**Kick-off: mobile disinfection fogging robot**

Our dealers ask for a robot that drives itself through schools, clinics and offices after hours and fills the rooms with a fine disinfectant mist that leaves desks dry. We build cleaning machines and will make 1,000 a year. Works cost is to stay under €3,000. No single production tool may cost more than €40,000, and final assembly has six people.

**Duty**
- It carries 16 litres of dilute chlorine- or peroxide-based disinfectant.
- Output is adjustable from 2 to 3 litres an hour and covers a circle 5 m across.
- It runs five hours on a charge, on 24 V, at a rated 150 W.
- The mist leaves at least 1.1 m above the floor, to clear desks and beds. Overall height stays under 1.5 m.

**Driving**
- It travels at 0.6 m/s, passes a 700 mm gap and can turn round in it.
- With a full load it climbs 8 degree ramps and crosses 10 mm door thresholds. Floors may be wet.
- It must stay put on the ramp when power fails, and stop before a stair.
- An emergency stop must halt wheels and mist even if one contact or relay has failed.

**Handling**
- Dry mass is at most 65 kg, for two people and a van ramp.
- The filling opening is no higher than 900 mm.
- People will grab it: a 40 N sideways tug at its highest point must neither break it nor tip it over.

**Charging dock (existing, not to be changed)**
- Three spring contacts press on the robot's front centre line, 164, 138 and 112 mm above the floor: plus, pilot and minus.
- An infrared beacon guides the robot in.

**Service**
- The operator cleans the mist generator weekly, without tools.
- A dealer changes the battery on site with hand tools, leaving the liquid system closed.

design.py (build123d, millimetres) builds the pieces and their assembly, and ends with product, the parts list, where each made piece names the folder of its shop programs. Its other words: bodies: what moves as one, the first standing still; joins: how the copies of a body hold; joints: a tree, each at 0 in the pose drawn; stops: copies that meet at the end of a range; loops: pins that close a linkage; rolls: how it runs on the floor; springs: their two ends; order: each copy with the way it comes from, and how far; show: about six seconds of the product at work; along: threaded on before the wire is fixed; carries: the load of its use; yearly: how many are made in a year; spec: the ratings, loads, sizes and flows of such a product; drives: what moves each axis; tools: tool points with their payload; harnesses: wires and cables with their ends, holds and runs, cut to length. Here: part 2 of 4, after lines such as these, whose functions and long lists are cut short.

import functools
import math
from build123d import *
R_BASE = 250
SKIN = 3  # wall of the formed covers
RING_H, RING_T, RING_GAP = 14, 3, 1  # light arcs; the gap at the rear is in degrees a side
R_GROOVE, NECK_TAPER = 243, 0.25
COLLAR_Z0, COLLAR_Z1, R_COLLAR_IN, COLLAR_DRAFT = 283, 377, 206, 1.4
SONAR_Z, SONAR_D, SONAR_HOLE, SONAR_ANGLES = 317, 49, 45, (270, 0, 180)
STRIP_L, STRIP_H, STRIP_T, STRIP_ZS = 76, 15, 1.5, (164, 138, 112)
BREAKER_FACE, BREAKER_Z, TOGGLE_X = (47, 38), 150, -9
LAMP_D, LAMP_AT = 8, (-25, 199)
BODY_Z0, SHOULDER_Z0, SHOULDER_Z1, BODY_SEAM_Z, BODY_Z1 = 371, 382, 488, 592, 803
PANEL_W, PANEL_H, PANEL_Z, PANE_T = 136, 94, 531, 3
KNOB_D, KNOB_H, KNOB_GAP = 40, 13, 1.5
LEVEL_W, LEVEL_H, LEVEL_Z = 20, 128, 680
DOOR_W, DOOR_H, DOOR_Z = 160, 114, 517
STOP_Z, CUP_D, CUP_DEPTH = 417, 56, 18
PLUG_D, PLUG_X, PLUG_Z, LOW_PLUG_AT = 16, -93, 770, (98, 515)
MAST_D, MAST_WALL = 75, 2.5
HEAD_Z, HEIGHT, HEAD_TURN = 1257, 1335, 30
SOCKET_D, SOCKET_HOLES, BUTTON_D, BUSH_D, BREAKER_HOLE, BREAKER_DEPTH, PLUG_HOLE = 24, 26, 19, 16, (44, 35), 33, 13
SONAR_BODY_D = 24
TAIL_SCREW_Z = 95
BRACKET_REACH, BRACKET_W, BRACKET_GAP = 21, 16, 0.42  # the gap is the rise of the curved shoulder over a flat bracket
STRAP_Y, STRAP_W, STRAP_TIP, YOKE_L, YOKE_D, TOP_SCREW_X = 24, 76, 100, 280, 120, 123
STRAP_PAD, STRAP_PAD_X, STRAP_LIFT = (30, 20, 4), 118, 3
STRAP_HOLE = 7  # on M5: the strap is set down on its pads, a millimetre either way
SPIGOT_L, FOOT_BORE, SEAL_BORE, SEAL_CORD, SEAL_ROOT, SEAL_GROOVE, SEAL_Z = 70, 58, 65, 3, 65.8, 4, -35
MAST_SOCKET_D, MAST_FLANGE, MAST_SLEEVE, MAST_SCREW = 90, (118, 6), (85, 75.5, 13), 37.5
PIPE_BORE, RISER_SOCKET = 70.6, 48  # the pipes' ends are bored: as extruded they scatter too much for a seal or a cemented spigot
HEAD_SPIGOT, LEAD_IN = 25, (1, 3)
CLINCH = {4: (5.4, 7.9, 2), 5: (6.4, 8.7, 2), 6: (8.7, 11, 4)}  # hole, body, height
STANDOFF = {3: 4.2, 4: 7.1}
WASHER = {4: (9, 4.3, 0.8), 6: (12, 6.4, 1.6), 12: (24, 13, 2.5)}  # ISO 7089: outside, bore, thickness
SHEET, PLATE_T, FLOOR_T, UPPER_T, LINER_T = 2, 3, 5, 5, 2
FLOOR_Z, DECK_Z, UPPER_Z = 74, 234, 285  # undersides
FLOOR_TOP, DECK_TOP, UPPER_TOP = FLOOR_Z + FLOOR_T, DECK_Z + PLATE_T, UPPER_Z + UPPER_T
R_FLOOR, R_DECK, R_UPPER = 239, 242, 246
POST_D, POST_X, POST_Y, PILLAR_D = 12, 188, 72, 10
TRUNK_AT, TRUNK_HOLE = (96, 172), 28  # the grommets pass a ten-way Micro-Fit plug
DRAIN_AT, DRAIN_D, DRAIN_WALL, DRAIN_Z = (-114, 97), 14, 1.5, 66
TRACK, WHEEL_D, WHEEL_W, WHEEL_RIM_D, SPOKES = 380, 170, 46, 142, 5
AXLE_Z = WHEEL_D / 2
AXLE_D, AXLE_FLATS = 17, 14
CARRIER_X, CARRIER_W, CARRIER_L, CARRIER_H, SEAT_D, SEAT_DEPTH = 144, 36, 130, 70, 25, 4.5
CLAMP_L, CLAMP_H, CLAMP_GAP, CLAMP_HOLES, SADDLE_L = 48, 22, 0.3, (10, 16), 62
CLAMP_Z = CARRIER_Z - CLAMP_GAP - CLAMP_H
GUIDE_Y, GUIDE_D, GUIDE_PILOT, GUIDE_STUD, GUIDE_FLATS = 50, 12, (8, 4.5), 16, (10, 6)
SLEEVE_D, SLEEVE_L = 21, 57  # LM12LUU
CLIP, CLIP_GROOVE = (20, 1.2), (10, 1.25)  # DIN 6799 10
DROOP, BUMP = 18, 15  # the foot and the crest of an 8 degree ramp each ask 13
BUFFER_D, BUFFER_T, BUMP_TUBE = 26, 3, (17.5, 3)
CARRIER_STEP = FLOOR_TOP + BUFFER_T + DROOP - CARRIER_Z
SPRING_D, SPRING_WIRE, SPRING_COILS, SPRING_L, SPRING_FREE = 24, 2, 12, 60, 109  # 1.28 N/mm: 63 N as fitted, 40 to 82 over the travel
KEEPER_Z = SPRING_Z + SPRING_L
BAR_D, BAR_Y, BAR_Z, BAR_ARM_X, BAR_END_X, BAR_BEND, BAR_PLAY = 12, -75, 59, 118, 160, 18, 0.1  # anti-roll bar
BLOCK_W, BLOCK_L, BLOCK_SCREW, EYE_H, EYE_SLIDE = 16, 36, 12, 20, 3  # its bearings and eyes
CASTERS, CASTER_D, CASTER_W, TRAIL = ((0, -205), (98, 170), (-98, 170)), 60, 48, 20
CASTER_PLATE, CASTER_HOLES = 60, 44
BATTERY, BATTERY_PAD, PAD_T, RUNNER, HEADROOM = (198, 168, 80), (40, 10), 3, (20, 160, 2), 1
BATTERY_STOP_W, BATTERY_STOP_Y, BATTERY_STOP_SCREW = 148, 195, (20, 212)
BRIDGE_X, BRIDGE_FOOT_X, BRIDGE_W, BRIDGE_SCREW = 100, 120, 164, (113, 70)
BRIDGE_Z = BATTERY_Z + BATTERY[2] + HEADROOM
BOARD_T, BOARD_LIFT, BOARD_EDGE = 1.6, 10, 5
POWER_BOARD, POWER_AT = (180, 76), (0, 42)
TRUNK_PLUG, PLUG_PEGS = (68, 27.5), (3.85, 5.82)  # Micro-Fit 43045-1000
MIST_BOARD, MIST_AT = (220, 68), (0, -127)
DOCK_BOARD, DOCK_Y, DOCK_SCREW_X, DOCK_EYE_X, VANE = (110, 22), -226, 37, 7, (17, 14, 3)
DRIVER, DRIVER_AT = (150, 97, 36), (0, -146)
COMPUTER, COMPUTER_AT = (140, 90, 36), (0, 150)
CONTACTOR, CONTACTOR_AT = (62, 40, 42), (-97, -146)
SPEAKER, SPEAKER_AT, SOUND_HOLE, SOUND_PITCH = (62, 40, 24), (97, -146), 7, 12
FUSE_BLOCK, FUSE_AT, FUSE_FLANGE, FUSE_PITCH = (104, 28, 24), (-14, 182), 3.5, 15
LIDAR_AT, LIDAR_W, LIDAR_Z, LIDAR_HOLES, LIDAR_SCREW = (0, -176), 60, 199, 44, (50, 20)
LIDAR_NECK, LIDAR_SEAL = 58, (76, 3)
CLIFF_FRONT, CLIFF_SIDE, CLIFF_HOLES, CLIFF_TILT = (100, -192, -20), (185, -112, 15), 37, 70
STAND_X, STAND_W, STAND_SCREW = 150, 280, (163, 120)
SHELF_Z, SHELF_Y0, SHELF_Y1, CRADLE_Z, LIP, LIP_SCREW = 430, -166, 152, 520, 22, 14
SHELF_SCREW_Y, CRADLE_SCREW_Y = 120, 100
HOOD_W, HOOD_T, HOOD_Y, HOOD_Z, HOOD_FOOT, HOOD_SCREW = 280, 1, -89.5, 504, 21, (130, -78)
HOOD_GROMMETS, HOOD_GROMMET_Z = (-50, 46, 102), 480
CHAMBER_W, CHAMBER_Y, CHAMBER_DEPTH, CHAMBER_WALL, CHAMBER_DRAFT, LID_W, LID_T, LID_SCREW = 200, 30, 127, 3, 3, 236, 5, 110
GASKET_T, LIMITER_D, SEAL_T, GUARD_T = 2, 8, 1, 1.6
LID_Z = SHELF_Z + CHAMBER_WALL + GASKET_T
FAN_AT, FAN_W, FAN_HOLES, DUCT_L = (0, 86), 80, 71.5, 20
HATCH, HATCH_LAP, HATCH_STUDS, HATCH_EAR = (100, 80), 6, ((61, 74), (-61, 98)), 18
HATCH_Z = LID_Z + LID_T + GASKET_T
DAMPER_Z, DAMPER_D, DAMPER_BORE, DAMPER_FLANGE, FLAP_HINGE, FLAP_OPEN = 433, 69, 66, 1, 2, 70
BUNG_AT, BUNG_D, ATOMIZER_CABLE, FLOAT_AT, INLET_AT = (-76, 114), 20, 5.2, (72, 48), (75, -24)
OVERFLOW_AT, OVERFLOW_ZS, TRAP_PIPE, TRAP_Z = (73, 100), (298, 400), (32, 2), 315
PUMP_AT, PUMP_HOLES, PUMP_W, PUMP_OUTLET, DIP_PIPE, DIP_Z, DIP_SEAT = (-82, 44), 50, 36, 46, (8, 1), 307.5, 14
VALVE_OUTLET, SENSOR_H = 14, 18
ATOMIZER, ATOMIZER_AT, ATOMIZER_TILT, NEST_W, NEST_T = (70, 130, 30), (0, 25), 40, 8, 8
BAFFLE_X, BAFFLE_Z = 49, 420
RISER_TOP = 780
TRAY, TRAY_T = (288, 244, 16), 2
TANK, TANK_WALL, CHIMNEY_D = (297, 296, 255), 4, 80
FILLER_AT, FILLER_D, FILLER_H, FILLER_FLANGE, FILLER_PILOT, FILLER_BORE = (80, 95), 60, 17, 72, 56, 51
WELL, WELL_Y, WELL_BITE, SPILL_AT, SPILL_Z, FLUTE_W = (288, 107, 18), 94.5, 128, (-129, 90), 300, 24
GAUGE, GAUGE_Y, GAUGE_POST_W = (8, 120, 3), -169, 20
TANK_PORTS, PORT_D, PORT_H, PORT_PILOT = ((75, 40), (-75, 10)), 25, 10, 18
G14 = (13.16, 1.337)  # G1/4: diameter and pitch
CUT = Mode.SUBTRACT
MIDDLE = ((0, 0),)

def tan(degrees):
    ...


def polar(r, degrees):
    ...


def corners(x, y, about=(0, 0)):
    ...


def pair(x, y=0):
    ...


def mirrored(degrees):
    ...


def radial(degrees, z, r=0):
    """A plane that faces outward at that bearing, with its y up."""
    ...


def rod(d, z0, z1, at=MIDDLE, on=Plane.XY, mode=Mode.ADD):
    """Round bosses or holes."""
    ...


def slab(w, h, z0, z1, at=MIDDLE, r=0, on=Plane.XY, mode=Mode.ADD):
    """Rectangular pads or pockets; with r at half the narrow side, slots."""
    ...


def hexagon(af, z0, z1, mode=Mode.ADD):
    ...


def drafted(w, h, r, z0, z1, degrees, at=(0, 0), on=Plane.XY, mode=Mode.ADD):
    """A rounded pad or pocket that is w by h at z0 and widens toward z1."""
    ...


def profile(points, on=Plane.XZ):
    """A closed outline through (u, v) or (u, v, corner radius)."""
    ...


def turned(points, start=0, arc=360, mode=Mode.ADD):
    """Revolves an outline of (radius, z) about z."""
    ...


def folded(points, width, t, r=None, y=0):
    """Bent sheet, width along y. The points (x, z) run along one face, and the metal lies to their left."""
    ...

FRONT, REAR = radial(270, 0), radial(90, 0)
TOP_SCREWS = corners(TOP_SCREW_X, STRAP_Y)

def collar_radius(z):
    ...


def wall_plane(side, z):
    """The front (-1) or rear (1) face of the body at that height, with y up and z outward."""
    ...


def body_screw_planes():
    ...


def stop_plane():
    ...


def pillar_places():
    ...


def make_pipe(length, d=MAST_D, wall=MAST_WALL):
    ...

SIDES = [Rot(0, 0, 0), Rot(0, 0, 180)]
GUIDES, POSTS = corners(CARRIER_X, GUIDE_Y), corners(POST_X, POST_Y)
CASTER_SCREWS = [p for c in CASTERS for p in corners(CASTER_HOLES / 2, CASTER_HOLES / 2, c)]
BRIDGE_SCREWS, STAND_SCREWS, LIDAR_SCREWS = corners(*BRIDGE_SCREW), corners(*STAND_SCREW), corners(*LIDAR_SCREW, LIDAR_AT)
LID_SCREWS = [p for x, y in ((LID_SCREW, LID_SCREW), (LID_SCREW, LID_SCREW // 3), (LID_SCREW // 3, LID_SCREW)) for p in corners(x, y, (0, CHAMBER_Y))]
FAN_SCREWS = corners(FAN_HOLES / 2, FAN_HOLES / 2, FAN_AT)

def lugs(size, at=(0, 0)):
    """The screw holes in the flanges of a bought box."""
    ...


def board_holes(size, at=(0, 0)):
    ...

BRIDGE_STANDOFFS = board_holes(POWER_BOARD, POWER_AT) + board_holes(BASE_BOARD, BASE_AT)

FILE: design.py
def make_upper_liner():
    with BuildPart() as p:
        rod(2 * R_UPPER, 0, LINER_T)
        rod(TRUNK_HOLE + 7, 0, LINER_T, [TRUNK_AT], mode=CUT)
        rod(DRAIN_D + 2, 0, LINER_T, [DRAIN_AT], mode=CUT)
        rod(POST_D + 1, 0, LINER_T, POSTS + pillar_places(), mode=CUT)
        rod(7, 0, LINER_T, STAND_SCREWS, mode=CUT)
    return p.part


def tapped_depth(d):
    return 2.5 * d


def blind_thread(d, mouth, way):
    """A tapped hole in the end of a turned piece, with the deeper hole of its tap drill."""
    core, deep = d * 5 / 12, tapped_depth(d)
    turned([(0, mouth), (d / 2, mouth), (d / 2, mouth + way * deep), (core, mouth + way * deep), (core, mouth + way * (deep + 3)), (0, mouth + way * (deep + 3 + core * tan(31)))], mode=CUT)


def make_post(d, length, thread):
    with BuildPart() as p:
        rod(d, 0, length)
        chamfer(p.edges().filter_by(GeomType.CIRCLE), 0.5)
        blind_thread(thread, 0, 1)
        blind_thread(thread, length, -1)
    return p.part


def make_slot_post():
    return make_post(POST_D, UPPER_Z - DECK_TOP, 6)


def make_collar_pillar():
    return make_post(PILLAR_D, COLLAR_Z1 - SKIN - UPPER_TOP, 5)


def make_angle(hole_z):
    """A bracket: its foot lies on z = 0, and its leg, which takes a clinch nut, faces +x."""
    with BuildPart() as p:
        folded([(-26, 0), (0, 0), (0, hole_z + 8)], BRACKET_W, SHEET)
        rod(CLINCH[4][0], -SHEET, 0, on=radial(0, hole_z), mode=CUT)
    return p.part


def bracket_face():
    """Where a body screw meets its bracket, in the bracket's own frame."""
    seat = body_screw_planes()[0].offset(-SKIN - BRACKET_GAP)
    return Plane((0, 0, seat.origin.Z - COLLAR_Z1), x_dir=(0, 1, 0), z_dir=(1, 0, math.tan(math.asin(seat.z_dir.Z))))


def make_body_bracket():
    face = bracket_face()
    height, lean = face.origin.Z, face.z_dir.Z / face.z_dir.X
    with BuildPart() as p:
        folded([(-BRACKET_REACH - 8, 0), (12 * lean, 0), (12 * lean, height - 12), (-7 * lean, height + 7)], 14, SHEET)
        rod(5.5, 0, SHEET, [(-BRACKET_REACH, 0)], mode=CUT)
        rod(CLINCH[4][0], -SHEET - 1, 1, on=face, mode=CUT)
    return p.part


def make_lidar_bracket():
    x, rise = LIDAR_W / 2 + 7, DECK_Z - LIDAR_Z
    with BuildPart() as p:
        folded([(-x - 21, rise), (-x, rise), (-x, 0), (x, 0), (x, rise), (x + 21, rise)], LIDAR_W, SHEET)
        rod(3.4, 0, SHEET, corners(LIDAR_HOLES / 2, LIDAR_HOLES / 2), mode=CUT)
        rod(CLINCH[4][0], rise, rise + SHEET, corners(*LIDAR_SCREW), mode=CUT)
    return p.part


def make_battery_tray():
    """Drawn with its lip along y; it is fitted a quarter turn round, with the lip in front."""
    x = BATTERY[1] / 2 + PAD_T + SHEET
    with BuildPart() as p:
        folded([(-x, 18), (-x, 0), (BATTERY[1] / 2, 0)], 2 * BRIDGE_FOOT_X, SHEET)
        slab(70, 34, 0, SHEET, [(0, BRIDGE_FOOT_X), (0, -BRIDGE_FOOT_X)], 5, mode=CUT)
        rod(4.5, 0, SHEET, corners(*BRIDGE_SCREW[::-1]), mode=CUT)
    return p.part


def make_battery_stop():
    """It holds the battery against its pads, carries the computer and takes the skirt's tail screw. Behind the rear skirt two screws free it,
    and 25 N on the strap then slides the battery out. Fitted like the tray."""
    x, (side, screw) = BATTERY[1] / 2, BATTERY_STOP_SCREW
    half = [(x - 1, BATTERY_STOP_W / 2), (BATTERY_STOP_Y, BATTERY_STOP_W / 2), (screw + 10, side + 8), (screw + 10, BRACKET_W / 2), (R_BASE, BRACKET_W / 2)]
    with BuildPart() as p:
        folded([(x, 18), (x, 0), (R_FLOOR, 0), (R_FLOOR, TAIL_SCREW_Z - FLOOR_TOP + 8)], BATTERY_STOP_W, SHEET)
        extrude(profile([(u, -v) for u, v in half] + half[::-1], Plane.XY), 30, both=True, mode=Mode.INTERSECT)
        rod(13, 0, SHEET, [at[::-1] for at in CASTER_SCREWS], mode=CUT)
        rod(4.5, 0, SHEET, [at[::-1] for at in pair(*BATTERY_STOP_SCREW)], mode=CUT)
        rod(4, 0, SHEET, [at[::-1] for at in lugs(COMPUTER, COMPUTER_AT)], mode=CUT)  # for flush M4 clinch studs
        rod(CLINCH[4][0], -SHEET, 0, on=radial(0, TAIL_SCREW_Z - FLOOR_TOP, R_FLOOR), mode=CUT)
    return p.part


def make_battery_bridge():
    z = FLOOR_TOP + SHEET
    with BuildPart() as p:
        folded([(-BRIDGE_FOOT_X, z), (-BRIDGE_X, z), (-BRIDGE_X, BRIDGE_Z), (BRIDGE_X, BRIDGE_Z), (BRIDGE_X, z), (BRIDGE_FOOT_X, z)], BRIDGE_W, SHEET)
        slab(90, 120, -BRIDGE_FOOT_X, BRIDGE_FOOT_X, r=8, on=radial(0, z), mode=CUT)
        rod(4.5, z, z + SHEET, BRIDGE_SCREWS, mode=CUT)
        rod(STANDOFF[3], BRIDGE_Z, BRIDGE_Z + SHEET, BRIDGE_STANDOFFS, mode=CUT)
    return p.part


def make_battery_pad():
    """4 mm foam on the tray's lip, which the stop squeezes to 3."""
    with BuildPart() as p:
        slab(*BATTERY_PAD, -1, PAD_T, r=3)
    return p.part


def make_battery_runner():
    """The battery slides on two of these, clear of the casters' screws."""
    with BuildPart() as p:
        slab(*RUNNER[:2], 0, RUNNER[2], r=4)
    return p.part


def make_battery_film():
    """It covers the heads of the standoffs in the bridge."""
    with BuildPart() as p:
        slab(BATTERY[0] - 8, BRIDGE_W - 4, -HEADROOM / 2, 0, r=4)
    return p.part


def make_board(size, holes=None, d=3.2):
    with BuildPart() as p:
        slab(*size, 0, BOARD_T)
        rod(d, 0, BOARD_T, holes or board_holes(size), mode=CUT)
    return p.part


def make_power_board():
    with BuildPart() as p:
        add(make_board(POWER_BOARD))
        rod(3, 0, BOARD_T, [(TRUNK_PLUG[0] + x, TRUNK_PLUG[1] + y) for x, y in pair(*PLUG_PEGS)], mode=CUT)
    return p.part


def make_dock_vane():
    """It shades each infrared receiver from the other's side."""
    with BuildPart() as p:
        slab(*VANE[:2], -VANE[2] / 2, VANE[2] / 2, r=1.5)
    return p.part


# ======== Suspension ========
GUIDE_L, GROOVE_Z = DECK_Z - FLOOR_TOP, KEEPER_Z + WASHER[12][2] - FLOOR_TOP


def guide_line():
    """The guide's outside from its M6 stud up; z = 0 stands on the floor plate."""
    r, pilot, deep = GUIDE_D / 2, GUIDE_PILOT[0] / 2 - 0.02, GUIDE_PILOT[1]
    return [(2.3, -GUIDE_STUD), (3, 0.7 - GUIDE_STUD), (3, -deep), (pilot - 0.4, -deep), (pilot, 0.4 - deep), (pilot, 0), (r - 0.3, 0), (r, 0.8), (r, GUIDE_L - 0.5), (r - 0.5, GUIDE_L)]


def make_guide():
    """A spanner holds it by the flats, and a clip in the groove keeps the spring, so the deck bears no preload."""
    across, high = GUIDE_FLATS
    with BuildPart() as p:
        turned([(0, -GUIDE_STUD), *guide_line(), (0, GUIDE_L)])
        turned(corners(0.5, 1, (2.8, -GUIDE_PILOT[1] - 1)), mode=CUT)  # thread relief
        turned(corners(1, CLIP_GROOVE[1] / 2, (CLIP_GROOVE[0] / 2 + 1, GROOVE_Z + CLIP_GROOVE[1] / 2)), mode=CUT)
        slab(GUIDE_D, 2, GUIDE_L - high, GUIDE_L, [(0, s * (across / 2 + 1)) for s in (1, -1)], mode=CUT)
        blind_thread(6, GUIDE_L, -1)
    return p.part


def make_wheel_carrier():
    bores = [(0, GUIDE_Y), (0, -GUIDE_Y)]
    with BuildPart() as p:
        slab(CARRIER_W, CARRIER_L, CARRIER_STEP, CARRIER_H)
        slab(CARRIER_W, SADDLE_L, 0, CARRIER_STEP)
        rod(SEAT_D, CARRIER_H - SEAT_DEPTH, CARRIER_H, bores, mode=CUT)
        rod(SLEEVE_D, 0, CARRIER_H, bores, mode=CUT)
        chamfer([e for e in p.edges().filter_by(GeomType.CIRCLE) if e.radius < SEAT_D / 2 - 1 and e.center().Z > CARRIER_H / 2], 0.5)
        rod(6.6, 0, CARRIER_H, corners(*CLAMP_HOLES), mode=CUT)
    return p.part


def make_axle_clamp():
    """The channel is shallower than the axle's flats, so the screws squeeze them. They take 4 N m and threadlocker; more would bend the clamp."""
    with BuildPart() as p:
        slab(CARRIER_W, CLAMP_L, -CLAMP_H, 0)
        slab(CARRIER_W, AXLE_D + 0.1, CLAMP_GAP - AXLE_FLATS, 0, mode=CUT)
        chamfer([e for e in p.edges().filter_by(Axis.X).group_by(Axis.Z)[-1] if abs(e.center().Y) < AXLE_D], 0.5)
        rod(6, -CLAMP_H, 0, corners(*CLAMP_HOLES), mode=CUT)
    return p.part


def make_ring(outside, bore, z0, z1):
    with BuildPart() as p:
        rod(outside, z0, z1)
        rod(bore, z0, z1, mode=CUT)
    return p.part


def make_buffer():
    return make_ring(BUFFER_D, GUIDE_D - 0.8, 0, BUFFER_T)


def make_bump_stop():
    return make_pipe(SPRING_L - BUMP, *BUMP_TUBE)


def make_spring():
    return make_pipe(SPRING_L, SPRING_D, SPRING_WIRE)


def make_roll_bar():
    """It makes both wheels rise and fall together, so that sideways the robot stands on their track and not on the narrow casters."""
    half = [(BAR_ARM_X, 0), (BAR_ARM_X, -BAR_Y), (BAR_END_X, -BAR_Y)]
    with BuildPart() as p:
        with BuildLine() as path:
            FilletPolyline(*[(-x, y) for x, y in half[::-1]], *half, radius=BAR_BEND)
        with BuildSketch(Plane.YZ.offset(-BAR_END_X)) as s:
            with Locations((-BAR_Y, 0)):
                Circle(BAR_D / 2)
        sweep(s.sketch, path.line)
    return p.part


def make_bar_bearing():
    """Half of a split bearing; the bar's axis is x."""
    with BuildPart() as p:
        slab(BLOCK_W, BLOCK_L, 0, FLOOR_Z - BAR_Z)
        rod(BAR_D + BAR_PLAY, -BLOCK_W, BLOCK_W, on=Plane.YZ, mode=CUT)
        rod(4.5, 0, FLOOR_Z - BAR_Z, [(0, BLOCK_SCREW), (0, -BLOCK_SCREW)], mode=CUT)
    return p.part


def make_bar_eye():
    """It hangs under the axle clamp; the bar's end slides in the slot as its arm swings."""
    bore = BAR_D + BAR_PLAY
    with BuildPart() as p:
        slab(BLOCK_W, CLAMP_L, -EYE_H, 0)
        slab(bore + 2 * EYE_SLIDE, bore, -BLOCK_W, BLOCK_W, [(0, BAR_Z - CLAMP_Z)], bore / 2, Plane.YZ, CUT)
        rod(6.6, -EYE_H, 0, [(0, CLAMP_HOLES[1]), (0, -CLAMP_HOLES[1])], mode=CUT)
    return p.part


# ======== Mist unit ========
ACROSS = radial(0, 0)
SHELF_SCREWS, CRADLE_SCREWS, STRAP_SCREWS = pair(SHELF_SCREW_Y, SHELF_Z - LIP_SCREW), pair(CRADLE_SCREW_Y, CRADLE_Z - LIP_SCREW), pair(STRAP_Y, CRADLE_Z - LIP_SCREW)
TANK_TOP, STRAP_END = CRADLE_Z + TANK[2], CRADLE_Z - LIP_SCREW - 10
STRAP_Z = TANK_TOP + STRAP_LIFT
YOKE_TOP, MAST_SCREWS = STRAP_Z + SHEET + PLATE_T, corners(MAST_SCREW, MAST_SCREW)
HOOD_HOLES = [(x, HOOD_GROMMET_Z) for x in HOOD_GROMMETS]
PUMP_SCREWS = [(PUMP_AT[0], PUMP_AT[1] + v) for v, _ in pair(PUMP_HOLES / 2)]
CRADLE_Y = TANK[1] / 2 + SHEET - 0.5


def make_stand():
    x = STAND_X - SHEET
    with BuildPart() as p:
        folded([(x, CRADLE_Z - 2), (x, UPPER_TOP), (STAND_X + LIP, UPPER_TOP)], STAND_W, SHEET)
        slab(96, 80, x, STAND_X, pair(60, UPPER_TOP + 65), 10, ACROSS, CUT)
        slab(96, 46, x, STAND_X, pair(60, SHELF_Z + 36), 10, ACROSS, CUT)
        rod(5.5, x, STAND_X, SHELF_SCREWS + CRADLE_SCREWS + STRAP_SCREWS, ACROSS, CUT)
        rod(5.5, UPPER_TOP, UPPER_TOP + SHEET, STAND_SCREWS[:2], mode=CUT)
    return p.part


def channel(z, y0, y1, screws):
    """A shelf between the stands, with a lip for clinch nuts at each side."""
    x = STAND_X - SHEET
    folded([(x, z - LIP), (x, z), (-x, z), (-x, z - LIP)], y1 - y0, SHEET, y=(y0 + y1) / 2)
    rod(CLINCH[5][0], -x, x, screws, ACROSS, CUT)


def make_chamber_shelf():
    with BuildPart() as p:
        channel(SHELF_Z, SHELF_Y0, SHELF_Y1, SHELF_SCREWS)
        slab(CHAMBER_W + 4, CHAMBER_W + 4, SHELF_Z - SHEET, SHELF_Z, [(0, CHAMBER_Y)], 22, mode=CUT)
        rod(DRAIN_D + 4, SHELF_Z - SHEET, SHELF_Z, [SPILL_AT], mode=CUT)
        rod(CLINCH[4][0], SHELF_Z - SHEET, SHELF_Z, LID_SCREWS + pair(*HOOD_SCREW), mode=CUT)
        rod(STANDOFF[3], SHELF_Z - SHEET, SHELF_Z, board_holes(MIST_BOARD, MIST_AT), mode=CUT)
    return p.part


def make_board_hood():
    """Its wall parts the mist board from chamber, hose and fan, and its roof sheds what drips off the tank. Drawn along y; it is fitted a quarter turn round."""
    with BuildPart() as p:
        folded([(HOOD_Y + HOOD_FOOT, SHELF_Z + HOOD_T), (HOOD_Y, SHELF_Z + HOOD_T), (HOOD_Y, HOOD_Z), (SHELF_Y0, HOOD_Z)], HOOD_W, HOOD_T)
        slab(3 * HOOD_FOOT, HOOD_W - 2 * HOOD_FOOT, SHELF_Z, SHELF_Z + 3 * HOOD_T, [(HOOD_Y, 0)], mode=CUT)
        rod(TRUNK_HOLE, HOOD_Y - HOOD_T, HOOD_Y, [(-x, z) for x, z in HOOD_HOLES], ACROSS, CUT)
        rod(4.5, SHELF_Z, SHELF_Z + HOOD_T, [at[::-1] for at in pair(*HOOD_SCREW)], mode=CUT)
    return p.part


def make_tank_cradle():
    """Its upturned lips hold the tank fore and aft, and the straps sideways."""
    y, z = CRADLE_Y, CRADLE_Z - SHEET
    with BuildPart() as lips:
        folded([(-y, z + LIP), (-y, z), (y, z), (y, z + LIP)], 200, SHEET)
    with BuildPart() as p:
        channel(CRADLE_Z, -STAND_W / 2, STAND_W / 2, CRADLE_SCREWS + STRAP_SCREWS)
        add(lips.part, rotation=(0, 0, 90))
        rod(MAST_D + 2, CRADLE_Z - SHEET, CRADLE_Z, mode=CUT)
        rod(DRAIN_D + 4, CRADLE_Z - SHEET, CRADLE_Z, [SPILL_AT], mode=CUT)
        slab(36, 56, CRADLE_Z - SHEET, CRADLE_Z, TANK_PORTS, 8, mode=CUT)
    return p.part


def make_gauge_post():
    """It stands on the cradle's front lip and holds the level bar behind its window; x points ahead."""
    with BuildPart() as p:
        folded([(CRADLE_Y + SHEET, CRADLE_Z + 3), (CRADLE_Y + SHEET, CRADLE_Z + 40), (-GAUGE_Y, CRADLE_Z + 70), (-GAUGE_Y, LEVEL_Z + LEVEL_H / 2)], GAUGE_POST_W, SHEET)
    return p.part


def make_tank_strap():
    """Two of these and the mast plate are spot-welded into a yoke over the tank."""
    with BuildPart() as p:
        folded([(STRAP_TIP, STRAP_Z), (STAND_X, STRAP_Z), (STAND_X, STRAP_END)], STRAP_W, SHEET)
        rod(STRAP_HOLE, STAND_X, STAND_X + SHEET, STRAP_SCREWS, ACROSS, CUT)
        rod(STANDOFF[4], STRAP_Z, STRAP_Z + SHEET, TOP_SCREWS[:2], mode=CUT)
    return p.part


def make_mast_plate():
    with BuildPart() as p:
        slab(YOKE_L, STRAP_W, 0, PLATE_T, r=4)
        rod(YOKE_D, 0, PLATE_T)
        rod(MAST_SLEEVE[0] + 0.5, 0, PLATE_T, mode=CUT)
        rod(STANDOFF[4] + 0.4, 0, PLATE_T, TOP_SCREWS, mode=CUT)  # the standoffs locate it for welding
        rod(4, 0, PLATE_T, MAST_SCREWS, mode=CUT)
    return p.part


def make_strap_pad():
    """4 mm foam, which the strap squeezes to 3."""
    with BuildPart() as p:
        slab(*STRAP_PAD[:2], -STRAP_PAD[2], 0, r=3)
    return p.part


def tank_form(inset):
    """The tank as moulded, so far inside its outer face: parted at half height, with a chimney for the riser and a flute for the spill pipe."""
    w, d, h = TANK
    r = CHIMNEY_D / 2 + inset
    with BuildPart() as p:
        with BuildSketch(Plane.XY.offset(h / 2)) as plan:
            RectangleRounded(w - 2 * inset, d - 2 * inset, 28 - inset)
            with Locations((SPILL_AT[0] - 20, SPILL_AT[1])):
                SlotCenterToCenter(40, FLUTE_W + 2 * inset, mode=CUT)
            fillet(plan.vertices().sort_by_distance((-w / 2, SPILL_AT[1], 0))[:2], 15 - inset)
        extrude(plan.sketch, h / 2 - inset, taper=1)
        mirror(about=Plane.XY.offset(h / 2))
        turned([(0, -1), (r + h / 2 * tan(1.5), -1), (r, h / 2), (r + h / 2 * tan(1.5), h + 1), (0, h + 1)], mode=CUT)
        fillet([e for k in (0, -1) for e in p.faces().sort_by(Axis.Z)[k].edges()], 10 - inset)
    return p.part


def make_tank():
    """18 litres inside, for 16 of liquid."""
    with BuildPart() as p:
        add(tank_form(0))
        add(tank_form(TANK_WALL), mode=CUT)
        rod(FILLER_PILOT, TANK[2] - TANK_WALL - 1, TANK[2], [FILLER_AT], mode=CUT)
        rod(PORT_PILOT, -1, TANK_WALL + 1, TANK_PORTS, mode=CUT)
    return p.part


def well_form(inset, top):
    """The filler well as a solid, so far inside its outer face. Its front wall curves round the mast."""
    with BuildPart() as p:
        for z in (inset, top):
            less = inset - (z - inset) * tan(5)
            with BuildSketch(Plane.XY.offset(z)) as plan:
                with Locations((0, WELL_Y)):
                    Rectangle(WELL[0] - 2 * less, WELL[1] - 2 * less)
                Circle(WELL_BITE / 2 + less, mode=CUT)
                fillet(plan.vertices(), 15 - less)
        loft(ruled=True)
        fillet(p.faces().sort_by(Axis.Z)[0].edges(), 5 - inset)
    return p.part


def make_filler_well():
    """What is spilt or overfilled runs from this dish down the spill pipe to the drip tray, clear of the electrics."""
    with BuildPart() as p:
        add(well_form(0, WELL[2]))
        add(well_form(TRAY_T, WELL[2] + 1), mode=CUT)
        rod(FILLER_FLANGE + 0.1, 0, TRAY_T, [FILLER_AT], mode=CUT)
        rod(DRAIN_D + 0.1, 0, TRAY_T, [SPILL_AT], mode=CUT)
    return p.part


def make_spill_pipe():
    return make_pipe(TANK_TOP + TRAY_T - SPILL_Z, DRAIN_D, DRAIN_WALL)


def make_port():
    """A spin-welded boss, tapped G1/4."""
    with BuildPart() as p:
        rod(PORT_D, 0, PORT_H)
        rod(PORT_PILOT - 0.1, -3, 0)
        rod(G14[0], -3, PORT_H, mode=CUT)
    return p.part


def basin_form(inset, top):
    """The mist chamber with its flange, so far inside its outer face."""
    more = (top - SHELF_Z) * tan(CHAMBER_DRAFT) - inset
    with BuildPart() as p:
        drafted(CHAMBER_W + 2 * more, CHAMBER_W + 2 * more, 20 + more, top, SHELF_Z - CHAMBER_DEPTH + inset, -CHAMBER_DRAFT, (0, CHAMBER_Y))
        fillet(p.faces().sort_by(Axis.Z)[0].edges(), 10 - inset)
        slab(LID_W + 100, LID_W + 100, SHELF_Z + inset, top, [(0, CHAMBER_Y)])
        fillet(p.edges(Select.NEW), 1.5 + inset)
    return p.part


def make_mist_chamber():
    with BuildPart() as p:
        add(basin_form(0, LID_Z))
        add(basin_form(CHAMBER_WALL, LID_Z), mode=CUT)
        slab(LID_W, LID_W, UPPER_TOP, LID_Z, [(0, CHAMBER_Y)], mode=Mode.INTERSECT)
        rod(LIMITER_D + 0.5, SHELF_Z, LID_Z, LID_SCREWS, mode=CUT)
        rod(DRAIN_D + 0.1, *OVERFLOW_ZS, [OVERFLOW_AT], mode=CUT)
    return p.part


def make_overflow_pipe():
    """If float or valve sticks, the tank's 0.7 litres a minute leave here for the drip tray."""
    return make_pipe(OVERFLOW_ZS[1] - OVERFLOW_ZS[0], DRAIN_D, DRAIN_WALL)


def make_overflow_trap():
    """It dips into the liquid round the overflow pipe, so no mist leaves that way, and is open above, so it can't siphon."""
    return make_pipe(LID_Z + LID_T - TRAP_Z, *TRAP_PIPE)


def make_dip_pipe():
    return make_pipe(LID_TOP + DIP_SEAT - DIP_Z, *DIP_PIPE)


def make_lid_gasket():
    """Closed-cell EPDM foam, drawn free: the lid squeezes it by a third."""
    with BuildPart() as p:
        slab(LID_W, LID_W, -0.5, GASKET_T + 0.5, [(0, CHAMBER_Y)], 6)
        slab(CHAMBER_W + 2, CHAMBER_W + 2, -1, 3, [(0, CHAMBER_Y)], 21, mode=CUT)
        rod(LIMITER_D, -1, 3, LID_SCREWS, mode=CUT)
    return p.part


def make_chamber_lid():
    with BuildPart() as p:
        slab(LID_W, LID_W, 0, LID_T, [(0, CHAMBER_Y)], 6)
        rod(MAST_D + 0.3, 0, LID_T, mode=CUT)
        slab(*HATCH, 0, LID_T, [FAN_AT], 6, mode=CUT)
        rod(12.3, 0, LID_T, [FLOAT_AT, INLET_AT], mode=CUT)
        rod(BUNG_D, 0, LID_T, [BUNG_AT], mode=CUT)  # passes the atomizer's plug
        rod(LIMITER_D + 0.5, 0, LID_T, LID_SCREWS, mode=CUT)
        rod(DIP_PIPE[0] + 0.3, 0, LID_T, [PUMP_AT], mode=CUT)
        rod(4.5, 0, LID_T, [*HATCH_STUDS, *PUMP_SCREWS, *pair(BAFFLE_X)], mode=CUT)
        rod(TRAP_PIPE[0] + 0.3, 0, LID_T, [OVERFLOW_AT], mode=CUT)
    return p.part


def make_chamber_hatch():
    """It carries the fan. With two thumb nuts off it comes out by the vent door, and atomizer and float follow through its opening."""
    with BuildPart() as p:
        slab(HATCH[0] + 2 * HATCH_LAP, HATCH[1] + 2 * HATCH_LAP, 0, LID_T, [FAN_AT], 6)
        rod(HATCH_EAR, 0, LID_T, HATCH_STUDS)
        rod(MAST_D + 0.3, 0, LID_T, [FAN_AT], mode=CUT)
        rod(4.5, 0, LID_T, [*HATCH_STUDS, *FAN_SCREWS], mode=CUT)
    return p.part


def make_hatch_gasket():
    """Closed-cell EPDM foam, drawn free: the hatch squeezes it by a third, and then stands on the studs' thin nuts."""
    with BuildPart() as p:
        slab(HATCH[0] + 2 * HATCH_LAP, HATCH[1] + 2 * HATCH_LAP, -0.5, GASKET_T + 0.5, [FAN_AT], 6)
        slab(*HATCH, -1, 3, [FAN_AT], 6, mode=CUT)
    return p.part


def make_atomizer_nest():
    """Welded on the chamber's floor; the atomizer lies in it by its own weight."""
    w, d = ATOMIZER[0] + 1.5, ATOMIZER[1] + 1.5
    with BuildPart() as p:
        slab(w + 2 * NEST_W, d + 2 * NEST_W, 0, NEST_T, r=NEST_W)
        slab(w, d, 0, NEST_T, r=3, mode=CUT)
    return p.part

def make_riser():
    """Its mouth is bored for the mast's O-ring, and tapered to lead it in."""
    r, bore, top = MAST_D / 2 - MAST_WALL, PIPE_BORE / 2, RISER_TOP - LID_Z
    with BuildPart() as p:
        turned([(r, 0), (MAST_D / 2, 0), (MAST_D / 2, top), (bore + LEAD_IN[0], top), (bore, top - LEAD_IN[1]), (bore, top - RISER_SOCKET), (r, top - RISER_SOCKET)])
    return p.part


def make_baffle():
    run, fall = polar(32, 30)
    x = BAFFLE_X + 9
    with BuildPart() as p:
        folded([(-x - run, -fall), (-x, 0), (x, 0), (x + run, -fall)], MAST_D + 1, 1)
        rod(4.5, -1, 1, pair(BAFFLE_X), mode=CUT)
    return p.part


def tray_form(inset, top):
    with BuildPart() as p:
        drafted(TRAY[0] - 2 * inset, TRAY[1] - 2 * inset, 15 - inset, inset, top, 5, (0, CHAMBER_Y))
        fillet(p.faces().sort_by(Axis.Z)[0].edges(), 5 - inset)
    return p.part


def make_drip_tray():
    with BuildPart() as p:
        add(tray_form(0, TRAY[2]))
        add(tray_form(TRAY_T, TRAY[2] + 1), mode=CUT)
        rod(DRAIN_D + 0.1, 0, TRAY_T, [DRAIN_AT], mode=CUT)
    return p.part


R_RIM, FACE = WHEEL_RIM_D / 2, WHEEL_W / 2
BEARING_ZS, COVER_SCREWS = (-21, 7), [polar(R_RIM - 3.5, 60 * k) for k in range(6)]
BOOT_Z, BOOT_H = -73, 20
BRAKE_D, DISC_Z = 76, 13


def make_motor_axle():
    with BuildPart() as p:
        rod(AXLE_D, -66, 17)
        rod(22, -11, 7)
        slab(AXLE_D, 4, -66, -27, [(0, s * (AXLE_FLATS / 2 + 2)) for s in (1, -1)], mode=CUT)
        rod(8, -66, -5, mode=CUT)
        rod(5, 0, 12, [(0, -8)], Plane.XZ, CUT)
    return p.part


def make_motor_boot():
    with BuildPart() as p:
        slab(13, 13, BOOT_Z - 6, -66, r=4)
        rod(11, -BOOT_H, 0, [(0, BOOT_Z)], Plane.XZ)
    return p.part


def make_motor_stator():
    with BuildPart() as p:
        with BuildSketch(Plane.XY.offset(-11)):
            Circle(43)
            with PolarLocations(49, 27):
                Rectangle(16, 4)
            with PolarLocations(56.5, 27):
                Rectangle(2.5, 11)
            Circle(BRAKE_D / 2 + 1, mode=CUT)
        extrude(amount=20)
        rod(BRAKE_D + 4, -5, -1)
        rod(22, -5, -1, mode=CUT)
    return p.part


def make_motor_brake():
    """Magnet, armature and end plate. Its springs clamp the disc whenever the coil has no current."""
    with BuildPart() as p:
        add(make_ring(BRAKE_D, 46, -1, DISC_Z - 0.1))
        rod(4, DISC_Z - 1, DISC_Z + 3, [polar(BRAKE_D / 2 - 2.5, 120 * k) for k in range(3)])
        add(make_ring(BRAKE_D, 46, DISC_Z + 2.1, DISC_Z + 4))
    return p.part


def make_motor_winding():
    with BuildPart() as p:
        with PolarLocations(49.5, 27), Locations((0, 0, -1)):
            Box(11, 9, 28)
            Box(11, 4, 20, mode=CUT)
        turned(corners(1.5, 1, (46.5, -15)))
    return p.part


def make_motor_encoder():
    with BuildPart() as p:
        add(make_ring(74, 26, -6.6, -5))
        slab(4, 4, -9, -6.6, [polar(33, a) for a in (50, 90, 130)])  # Hall sensors
        slab(10, 8, -10, -6.6, [(0, -22)])  # read head
    return p.part


def make_motor_magnets():
    with BuildPart() as p:
        with BuildSketch(Plane.XY.offset(-11)):
            Circle(R_RIM - 7)
            Circle(61, mode=CUT)
            with PolarLocations(60.2, 30):
                Rectangle(3, 11)
        extrude(amount=20)
    return p.part


def make_motor_rim():
    with BuildPart() as p:
        add(make_ring(WHEEL_RIM_D, WHEEL_RIM_D - 14, 4 - FACE, FACE))
        with BuildSketch(Plane.XY.offset(FACE - 2)):
            Circle(16)
            with PolarLocations(40, SPOKES, -80):
                Rectangle(52, 6)
        extrude(amount=2)
        rod(3, 4 - FACE, 10 - FACE, COVER_SCREWS, mode=CUT)
    return p.part


def make_motor_dish():
    with BuildPart() as p:
        turned([(0, FACE - 2), (R_RIM - 7, FACE - 2), (R_RIM - 7, 18), (22, 18), (22, 7), (17.5, 7), (17.5, 17), (15, 17), (15, 18), (0, 18)])
    return p.part


def make_motor_cover():
    with BuildPart() as p:
        turned([(14, -25), (22, -25), (24, -FACE), (R_RIM, -FACE), (R_RIM, 4 - FACE), (22, 4 - FACE), (22, -11), (17.5, -11), (17.5, -21), (14, -21)])
        rod(3.2, -FACE, 4 - FACE, COVER_SCREWS, mode=CUT)
    return p.part


def make_tyre():
    with BuildPart() as p:
        turned([(R_RIM, -FACE), (AXLE_Z, -FACE, 13), (AXLE_Z, FACE, 13), (R_RIM, FACE)])
        for z in (-5, 5):
            turned(corners(1.5, 1, (AXLE_Z, z)), mode=CUT)
    return p.part


# ======== Bought: caster, about its swivel, on the floor ========
def make_caster_plate():
    with BuildPart() as p:
        slab(CASTER_PLATE, CASTER_PLATE, FLOOR_Z - 4, FLOOR_Z, r=8)
        rod(40, FLOOR_Z - 8, FLOOR_Z - 4)
        rod(10, FLOOR_Z - 16, FLOOR_Z - 8)
        rod(6.6, FLOOR_Z - 4, FLOOR_Z, corners(CASTER_HOLES / 2, CASTER_HOLES / 2), mode=CUT)
    return p.part


def make_caster_fork():
    with BuildPart() as p:
        rod(44, CASTER_D + 2, FLOOR_Z - 8)
        extrude(profile([(-18, CASTER_D + 3), (21, CASTER_D + 3), (TRAIL + 16, 18, 10), (-4, 18, 10)], Plane.YZ), 6, both=True)
        rod(10.1, FLOOR_Z - 16.5, FLOOR_Z, mode=CUT)
        rod(8.1, -7, 7, [(TRAIL, CASTER_D / 2)], Plane.YZ, CUT)
    return p.part


def make_caster_wheel():
    r, w = CASTER_D / 2, CASTER_W / 2
    half = [(4, 6.3), (r, 6.3, 2), (r, w, 4), (r - 8, w), (r - 9, w - 3), (9, w - 3), (8, w), (0, w)]
    with BuildPart() as p:
        turned(half + [(q[0], -q[1], *q[2:]) for q in half[::-1]])
    return p.part


def make_box(size, feet=0):
    """A unit in a case, with a flange at each end."""
    w, d, h = size
    with BuildPart() as p:
        slab(w - 20, d, feet, h, r=3)
        slab(14, d - 6, 0, 2, pair(w / 2 - 7))
        slab(4, d - 6, 0, feet + 3, pair(w / 2 - 12))
        rod(4.5, 0, 2, lugs(size), mode=CUT)
    return p.part


def make_driver():
    with BuildPart() as p:
        add(make_box(DRIVER, 5))
        slab(3, 40, DRIVER[2] - 6, DRIVER[2], [(x, -22) for x in range(-36, 37, 6)], mode=CUT)
    return p.part


def make_computer():
    with BuildPart() as p:
        add(make_box(COMPUTER))
        slab(3, COMPUTER[1], COMPUTER[2] - 6, COMPUTER[2], [(x, 0) for x in range(-48, 49, 8)], mode=CUT)
    return p.part


def make_aerial():
    with BuildPart() as p:
        turned([(0, 0), (4.5, 0), (4, 30, 3), (0, 30)])
    return p.part


def make_contactor():
    with BuildPart() as p:
        add(make_box(CONTACTOR))
        slab(2, 30, CONTACTOR[2], CONTACTOR[2] + 6)
    return p.part


def make_speaker():
    with BuildPart() as p:
        add(make_box(SPEAKER))
        turned([(0, 0), (17, 0), (6, 6), (0, 4)], mode=CUT)
    return p.part


def make_fuse_block():
    """It hangs under the deck, with its five blade fuses toward the rear skirt and its shrouded terminals ahead."""
    w, d, h = FUSE_BLOCK
    with BuildPart() as p:
        slab(w - 20, d, -h, 0, r=3)
        slab(w, d - 10, -FUSE_FLANGE, 0, r=3)
        slab(4, 11, d / 2, d / 2 + 5, [(k * FUSE_PITCH, -9) for k in range(-2, 3)], on=REAR)
        rod(4.5, -FUSE_FLANGE, 0, lugs(FUSE_BLOCK), mode=CUT)
    return p.part


def make_battery():
    with BuildPart() as p:
        slab(*BATTERY[:2], 0, BATTERY[2])
        fillet(p.edges(), 3)
        with BuildSketch(Plane.XY.offset(20)):  # pull strap
            with Locations((0, BATTERY[1] / 2)):
                RectangleRounded(64, 36, 12)
                RectangleRounded(61, 33, 10.5, mode=CUT)
        extrude(amount=20)
    return p.part


def make_cliff_sensor():
    """Its flange lies under the floor plate, with the socket up through it, and its face looks ahead and down."""
    with BuildPart() as p:
        slab(CLIFF_HOLES + 7, 14, -2, 0, r=3)
        extrude(profile([(7, -2), (-7, -2), (-7, -4), (8 / tan(CLIFF_TILT) - 7, -12), (7, -12)], Plane.YZ), 14.5, both=True)
        slab(8, 5, 0, FLOOR_T + 1)
        rod(3.4, -2, 0, pair(CLIFF_HOLES / 2), mode=CUT)
    return p.part


def make_lidar():
    with BuildPart() as p:
        slab(LIDAR_W, LIDAR_W, 0, 41, r=6)
        turned([(0, 41), (LIDAR_NECK / 2, 41), (LIDAR_NECK / 2, 48), (27.5, 48), (26, 80, 4), (0, 80)])
        rod(3, 0, 7, corners(LIDAR_HOLES / 2, LIDAR_HOLES / 2), mode=CUT)
    return p.part


def make_sonar():
    with BuildPart() as p:
        rod(SONAR_BODY_D - 0.1, -16, -8)
        rod(16, -8, -5)
        rod(SONAR_BODY_D + 3, -28, -16)
    return p.part


def make_led_strip(arc, r=R_GROOVE):
    with BuildPart() as p:
        turned(corners(2, 5, (r + 2, 0)), -arc / 2, arc)
    return p.part


def make_socket():
    with BuildPart() as p:
        slab(34, 34, 0, 3, r=4)
        rod(SOCKET_D, -20, 12)
        rod(3.4, 0, 3, corners(SOCKET_HOLES / 2, SOCKET_HOLES / 2), mode=CUT)
    return p.part


def make_socket_cap():
    with BuildPart() as p:
        turned([(SOCKET_D / 2, 6), (14.5, 6), (14.5, 18, 2), (0, 18), (0, 12), (SOCKET_D / 2, 12)])
        slab(9, 8, 14, 17, [(0, -16)], 2)
    return p.part


def make_button():
    with BuildPart() as p:
        turned([(0, -26), (BUTTON_D / 2, -26), (BUTTON_D / 2, 0), (11.5, 0), (10.5, 2.5), (8, 2.5), (8, 4, 1), (0, 4)])
    return p.part


def make_lamp():
    with BuildPart() as p:
        turned([(0, -20), (LAMP_D / 2, -20), (LAMP_D / 2, 0), (5, 0), (5, 1), (3, 1), (3, 3.5, 2), (0, 3.5)])
    return p.part


def make_usb_socket():
    with BuildPart() as p:
        slab(26, 18, 0, 5, r=3)
        rod(BUSH_D, -18, 0)
    return p.part


def make_breaker():
    """It lies on its side, and a sprung barb at each end snaps behind the panel."""
    w, h = BREAKER_HOLE[0] - 0.3, BREAKER_HOLE[1] - 0.3
    with BuildPart() as p:
        slab(*BREAKER_FACE, 0, 2, r=1)
        slab(w, h, -BREAKER_DEPTH, 0, r=4.5)
        for s in (1, -1):
            extrude(profile([(s * w / 2, -SKIN), (s * (w / 2 + 0.75), -SKIN), (s * w / 2, -SKIN - 5)]), 5, both=True)
        slab(1.5, 12, -20, -0.5, pair(w / 2 - 2), mode=CUT)
        slab(4, 1, -20, -0.5, corners(w / 2 - 0.75, 5.5), mode=CUT)
        slab(4, 12, -1.5, -0.5, pair(w / 2 - 0.75), mode=CUT)
        extrude(profile([(TOGGLE_X - 10, 2), (TOGGLE_X - 7, 8, 3), (TOGGLE_X + 7, 8, 3), (TOGGLE_X + 10, 2)]), h / 2, both=True)
    return p.part


def make_breaker_toggle():
    """The levers of both poles, and the bar that ties them."""
    with BuildPart() as p:
        slab(6, 8, 8, 15, [(TOGGLE_X + 1, v) for v in (9, -9)])
        slab(7, 34, 14, 20, [(TOGGLE_X + 3, 0)], 2)
    return p.part


def make_hole_plug():
    r = PLUG_HOLE / 2 - 0.05
    with BuildPart() as p:
        turned([(0, 0), (r - 0.8, 0), (r - 0.8, -5.5), (r - 0.3, -5.5), (r + 0.4, -SKIN - 0.2), (r, -SKIN), (r, 0), (PLUG_D / 2, 0), (PLUG_D / 2, 2, 1.5), (0, 2)])
        slab(PLUG_D, 3, -6, 0, mode=CUT)
        slab(3, PLUG_D, -6, 0, mode=CUT)
    return p.part


def make_stop_button():
    """Its crown stands 8.5 above the cup's rim, and latches after 4.5: a flat palm strikes it home."""
    with BuildPart() as p:
        turned([(0, -16), (10.3, -16), (11, -14.5), (11, -14), (10.4, -14), (10.4, -12), (11, -12), (11, 0), (14, 0), (14, 11), (9, 11), (9, 17), (16, 17), (16, 24, 3), (0, 26)])
    return p.part


def make_contact_block():
    with BuildPart() as p:
        slab(30, 24, -38, -11, r=3)
        turned([(0, -16), (11.05, -16), (11.05, -14), (10.5, -14), (10.5, -13.4), (11.05, -12.1), (11.05, -11), (0, -11)], mode=CUT)
        slab(16, 24, -16, -11, mode=CUT)  # leaves two latches
    return p.part


def make_encoder():
    with BuildPart() as p:
        slab(14, 14, -8, 0, r=1)
        rod(7, 0, 7)
        rod(6.06, -4, 7, mode=CUT)
    return p.part


def make_encoder_shaft():
    tip = PANE_T + KNOB_GAP + KNOB_H - 2
    with BuildPart() as p:
        rod(6, -4, tip)
        slab(3, 6, 8, tip, [(3, 0)], mode=CUT)
    return p.part


def make_grommet(t):
    r = TRUNK_HOLE / 2
    with BuildPart() as p:
        turned([(r - 3, -2), (r - 0.5, -2), (r + 1.2, 0), (r, 0), (r, t), (r + 2.5, t), (r + 2.5, t + 2), (r - 3, t + 2)])
    return p.part


def make_tie_mount():
    """The cable lies along x, and the tie passes under the bridge."""
    with BuildPart() as p:
        slab(13, 13, 0, 1.2, r=1.5)
        slab(8, 4, 1.2, 4.2)
        slab(4.5, 4, 1.2, 3, mode=CUT)
    return p.part


# ======== Bought: liquid and air ========
def make_atomizer():
    """Its discs lie under the baffle, and its handle under the hatch."""
    w, d, h = ATOMIZER
    with BuildPart() as p:
        slab(44, 48, h - 4, h, [(0, d / 2)], 10)
        slab(36, 40, h - 4, h, [(0, d / 2)], 6, mode=CUT)
        slab(w, d, 0, h, r=6)
        rod(20, h - 4, h, [(x, y) for x in (-16, 16) for y in (-50, -22, 6)], mode=CUT)
    return p.part


def make_bung():
    """It closes round the atomizer's cable, and is pushed into the lid."""
    r, bore = BUNG_D / 2, ATOMIZER_CABLE / 2
    with BuildPart() as p:
        turned([(bore, -LID_T - 3), (r - 0.6, -LID_T - 3), (r + 0.3, -LID_T), (r + 0.3, 0), (r + 2, 0), (r + 2, 5, 1.5), (bore, 5)])
    return p.part


def make_damper():
    """Light springs shut its two flaps when the fan stops, so the fog in chamber and mast can't sink back into the body.
    The fan's screws clamp its flange on the hatch. z = 0 is the flaps' hinge."""
    r, seat, top = DAMPER_BORE / 2, HATCH_TOP - DAMPER_Z, FAN_Z - DAMPER_Z
    with BuildPart() as p:
        rod(DAMPER_D, -6, seat)
        slab(FAN_W, FAN_W, seat, top, r=4)
        turned([(0, -6), (r, -6), (r, 1), (r - 3, 1), (r - 3, 3), (r, 3), (r, top), (0, top)], mode=CUT)
        rod(4.5, seat, top, corners(FAN_HOLES / 2, FAN_HOLES / 2), mode=CUT)
        slab(3 * FLAP_HINGE, DAMPER_BORE, 1, 3)
        rod(2.1, -MAST_D / 2, MAST_D / 2, pair(FLAP_HINGE), Plane.XZ, CUT)
    return p.part


def make_damper_flap():
    r = DAMPER_BORE / 2 - 1
    with BuildPart() as p:
        rod(2 * r, 0.5, 1)
        slab(r, 2 * r, 0, 1, [(FLAP_HINGE + r / 2, 0)], mode=Mode.INTERSECT)
        rod(2, -r - 2.5, r + 2.5, [(FLAP_HINGE, 0)], Plane.XZ)
    return p.part


def make_fan():
    with BuildPart() as p:
        slab(FAN_W, FAN_W, 0, 25, r=4)
        rod(76, 0, 25, mode=CUT)
        slab(78, 4, 0, 3)
        slab(4, 78, 0, 3)
        rod(30, 0, 4)
        rod(8, 4, 18)
        rod(4.5, 0, 25, corners(FAN_HOLES / 2, FAN_HOLES / 2), mode=CUT)
    return p.part


def make_fan_rotor():
    with BuildPart() as p:
        rod(32, 4.5, 23)
        with PolarLocations(25, 7), Locations((0, 0, 14)):
            Box(22, 19, 1.2, rotation=(48, 0, 0))
        rod(8.1, 4, 18, mode=CUT)
    return p.part


def make_fan_guard():
    eyes = corners(FAN_HOLES / 2, FAN_HOLES / 2)
    with BuildPart() as p:
        for r in range(10, 39, 7):
            turned(corners(GUARD_T / 2, GUARD_T / 2, (r, GUARD_T / 2)))
        for angle in (45, -45):
            slab(FAN_HOLES * math.sqrt(2), GUARD_T, 0, GUARD_T, on=Plane.XY.rotated((0, 0, angle)))
        rod(8, 0, GUARD_T, eyes)
        rod(4.5, 0, GUARD_T, eyes, mode=CUT)
    return p.part


def make_limiter():
    """It stands on the shelf, so the screw clamps steel and the gasket's squeeze is set."""
    with BuildPart() as p:
        rod(LIMITER_D, SHELF_Z - LID_Z - LID_T, 0)
        rod(LIMITER_D + 4, 0, SEAL_T)
        rod(4.5, SHELF_Z - LID_Z - LID_T, SEAL_T, mode=CUT)
    return p.part


def make_valve():
    """The inlet screws in toward -z by its hexagon; the body then swivels on it until the outlet points to -y."""
    with BuildPart() as p:
        rod(G14[0], -9, 0)
        hexagon(17, 0, 5)
        slab(22, 22, 5, 27, r=3)
        rod(25, 27, 45)
        rod(12, 0, 24, [(0, VALVE_OUTLET)], Plane.XZ)
        rod(6, -9, VALVE_OUTLET + 3, mode=CUT)
        rod(4, 0, 24, [(0, VALVE_OUTLET)], Plane.XZ, CUT)
    return p.part


def make_drain_pump():
    """The inlet in its foot seals on the dip pipe; the outlet is tapped G1/4, toward +y."""
    with BuildPart() as p:
        slab(20, PUMP_HOLES + 12, 0, 3, r=4)
        slab(PUMP_W, PUMP_W, 0, PUMP_OUTLET + 12, r=4)
        rod(28, -PUMP_W / 2 - 40, 0, [(0, 30)], Plane.YZ)
        rod(4.5, 0, 3, [(0, PUMP_HOLES / 2), (0, -PUMP_HOLES / 2)], mode=CUT)
        rod(DIP_PIPE[0] + 0.1, 0, DIP_SEAT + 0.5, mode=CUT)
        rod(G14[0], PUMP_W / 2 - 12, PUMP_W / 2, [(0, PUMP_OUTLET)], REAR, CUT)
        rod(5, 0, PUMP_OUTLET + 3, mode=CUT)
        rod(4, 0, PUMP_W / 2, [(0, PUMP_OUTLET)], REAR, CUT)
    return p.part


def make_drain_coupling():
    """Behind the vent door. With a hose plugged in, the pump empties chamber and tank into a can, and flushes descaler through."""
    with BuildPart() as p:
        rod(G14[0], -9, 0)
        hexagon(19, 0, 6)
        rod(20, 6, 34)
        slab(10, 4, 24, 32, [(0, 11)], 1)
        rod(6, -9, 34, mode=CUT)
    return p.part


def make_level_sensor():
    """It reads the head of liquid over the tank's floor: 2.1 kPa at 16 litres."""
    with BuildPart() as p:
        rod(G14[0], -10, 0)
        hexagon(19, 0, 6)
        rod(17, 6, SENSOR_H)
        rod(5, -10, 0, mode=CUT)
    return p.part


def make_level_bar():
    with BuildPart() as p:
        slab(*GAUGE[:2], 0, 1.5)
        slab(5, 5, 1.5, GAUGE[2], [(0, v) for v in range(-55, 56, 10)])
    return p.part


def make_float_switch():
    with BuildPart() as p:
        hexagon(17, -LID_T - 4, -LID_T)
        rod(12, -LID_T, 8)
        rod(7, -84, -LID_T)
        rod(19, -78, -60)
    return p.part


def make_inlet():
    with BuildPart() as p:
        hexagon(17, 0, 4)
        rod(12, -12, 14)
        rod(4, -12, 14, mode=CUT)
    return p.part


def make_filler_neck():
    with BuildPart() as p:
        rod(FILLER_PILOT - 0.1, -3, 0)
        rod(FILLER_FLANGE, 0, 3)
        rod(FILLER_D, 3, FILLER_H)
        rod(FILLER_BORE, -3, FILLER_H, mode=CUT)
    return p.part


def make_strainer():
    r = FILLER_BORE / 2 - 0.1
    with BuildPart() as p:
        turned([(0, -60), (r - 3, -60), (r, 0), (r + 2, 0), (r + 2, 1), (r - 1, 1), (r - 4, -59), (0, -59)])
        slab(2, 22, -60, -59, [(x, 0) for x in range(-15, 16, 5)], mode=CUT)
    return p.part


def make_filler_cap():
    """The membrane under its vent lets air in, and no sloshing liquid out."""
    r = FILLER_D / 2
    with BuildPart() as p:
        turned([(0, 1), (r, 1), (r, -12), (r + 3, -12), (r + 3, 4, 1.5), (4, 4), (4, 3.5), (0, 3.5)])
        rod(3, -12, 4, [polar(r + 3.8, 20 * k) for k in range(18)], mode=CUT)
    return p.part


def make_o_ring():
    with BuildPart() as p:
        Torus((SEAL_BORE + SEAL_CORD) / 2, SEAL_CORD / 2)
    return p.part


# ======== Bought: fasteners ========
@functools.cache
def make_button_screw(d, length):
    """ISO 7380."""
    r, h = {3: 2.85, 4: 3.8, 5: 4.75, 6: 5.25}[d], 0.55 * d
    with BuildPart() as p:
        turned([(0, -length), (0.4 * d, -length), (d / 2, 0.12 * d - length), (d / 2, 0), (r, 0), (r, 0.15 * h), (0.85 * r, 0.55 * h), (0.5 * r, h), (0, h)])
        hexagon(0.62 * d, 0.3 * h, h, CUT)
    return p.part


def make_cap_screw(d, length):
    """ISO 4762."""
    with BuildPart() as p:
        rod(d, -length, 0)
        rod(1.5 * d + 1, 0, d)
        hexagon(d - 1, 0.45 * d, d, CUT)
    return p.part


def make_tapping_screw():
    """ISO 7049, 2.9 x 9.5."""
    with BuildPart() as p:
        turned([(0, -9.5), (1.45, -7.5), (1.45, 0), (2.75, 0), (2.75, 2.4, 1.2), (0, 2.4)])
        slab(3, 0.7, 1, 2.4, mode=CUT)
        slab(0.7, 3, 1, 2.4, mode=CUT)
    return p.part


def make_nut(d, af, h):
    with BuildPart() as p:
        hexagon(af, 0, h)
        rod(d, 0, h, mode=CUT)
    return p.part


def make_thumb_nut():
    """DIN 466, M4."""
    with BuildPart() as p:
        turned([(2, 0), (4, 0), (4, 5.2), (8, 5.2), (8, 9.2), (2, 9.2)])
    return p.part


def make_washer(d):
    outside, bore, t = WASHER[d]
    return make_ring(outside, bore, 0, t)


def make_clinch_nut(d):
    hole, body, h = CLINCH[d]
    with BuildPart() as p:
        rod(body, 0, h)
        rod(hole, -0.9, 0)
        rod(d, -1, h, mode=CUT)
    return p.part


def make_spring_clip():
    """DIN 6799, open toward -x."""
    with BuildPart() as p:
        add(make_ring(CLIP[0], CLIP_GROOVE[0], 0, CLIP[1]))
        slab(CLIP[0], 0.85 * CLIP_GROOVE[0], 0, CLIP[1], [(-CLIP[0] / 2, 0)], mode=CUT)
    return p.part


def make_stud(d, length):
    with BuildPart() as p:
        rod(d, 0, length)
    return p.part


# ======== Where each copy stands ========
UP, DOWN, LEFT, RIGHT, AHEAD, BACK = (0, 0, 1), (0, 0, -1), (1, 0, 0), (-1, 0, 0), (0, -1, 0), (0, 1, 0)
FLIP = Rot(180, 0, 0)


def on(plane, z=0, at=MIDDLE):
    return [plane.location * Pos(x, y, z) for x, y in at]


def behind(plane, z=0, at=MIDDLE):
    return [place * FLIP for place in on(plane, z, at)]


def level(z, at=MIDDLE):
    return on(Plane.XY, z, at)


def hung(z, at=MIDDLE):
    return behind(Plane.XY, z, at)


def both_sides(x, at):
    return [side * place for side in SIDES for place in on(ACROSS, x, at)]


def ring(z, *bearings):
    return [Pos(0, 0, z + RING_H / 2) * Rot(0, 0, a) for a in bearings]


def skirt_brackets(angle):
    return [Rot(0, 0, a) * Pos(R_BASE - SKIN - 0.15, 0, DECK_Z) * FLIP for a in mirrored(angle)]


def leg_nuts(brackets, hole_z):
    return [place * radial(180, hole_z, SHEET).location for place in brackets]


FLOOR_BRACKETS = [p * Rot(0, 0, -90) for p in level(FLOOR_TOP, pair(DOCK_SCREW_X, DOCK_Y))]
EYE_X = CARRIER_X + CLAMP_HOLES[0]
EYE_SCREWS = corners(EYE_X, CLAMP_HOLES[1])
HUBS = [radial(a, AXLE_Z, TRACK / 2).location for a in (0, 180)]
SONARS = [radial(a, SONAR_Z, collar_radius(SONAR_Z - SONAR_D / 2)).location for a in SONAR_ANGLES]
PANEL, DOOR, DOCK, STOP = wall_plane(-1, PANEL_Z), wall_plane(1, DOOR_Z), radial(270, TAIL_SCREW_Z, -DOCK_Y), stop_plane().offset(2 - CUP_DEPTH)
STRIPS, STRIP_NUT_R = [(0, z) for z in STRIP_ZS], R_BASE - SKIN - 0.03
LID_TOP, HATCH_TOP, HEAD = LID_Z + LID_T, HATCH_Z + LID_T, Pos(0, 0, HEAD_Z) * Rot(0, 0, HEAD_TURN)
FAN_Z = HATCH_TOP + DAMPER_FLANGE
VALVE, COUPLING = Pos(*TANK_PORTS[0], CRADLE_Z - PORT_H) * Rot(0, 180, 0), Pos(*PUMP_AT) * radial(90, LID_TOP + PUMP_OUTLET, PUMP_W / 2).location
LEVEL_SENSOR = Pos(*TANK_PORTS[1], CRADLE_Z - PORT_H) * FLIP
BOARD_POSTS = level(BRIDGE_Z, BRIDGE_STANDOFFS) + level(SHELF_Z - SHEET, board_holes(MIST_BOARD, MIST_AT))
KNOB_TIE = wall_plane(-1, BODY_SEAM_Z - 16)
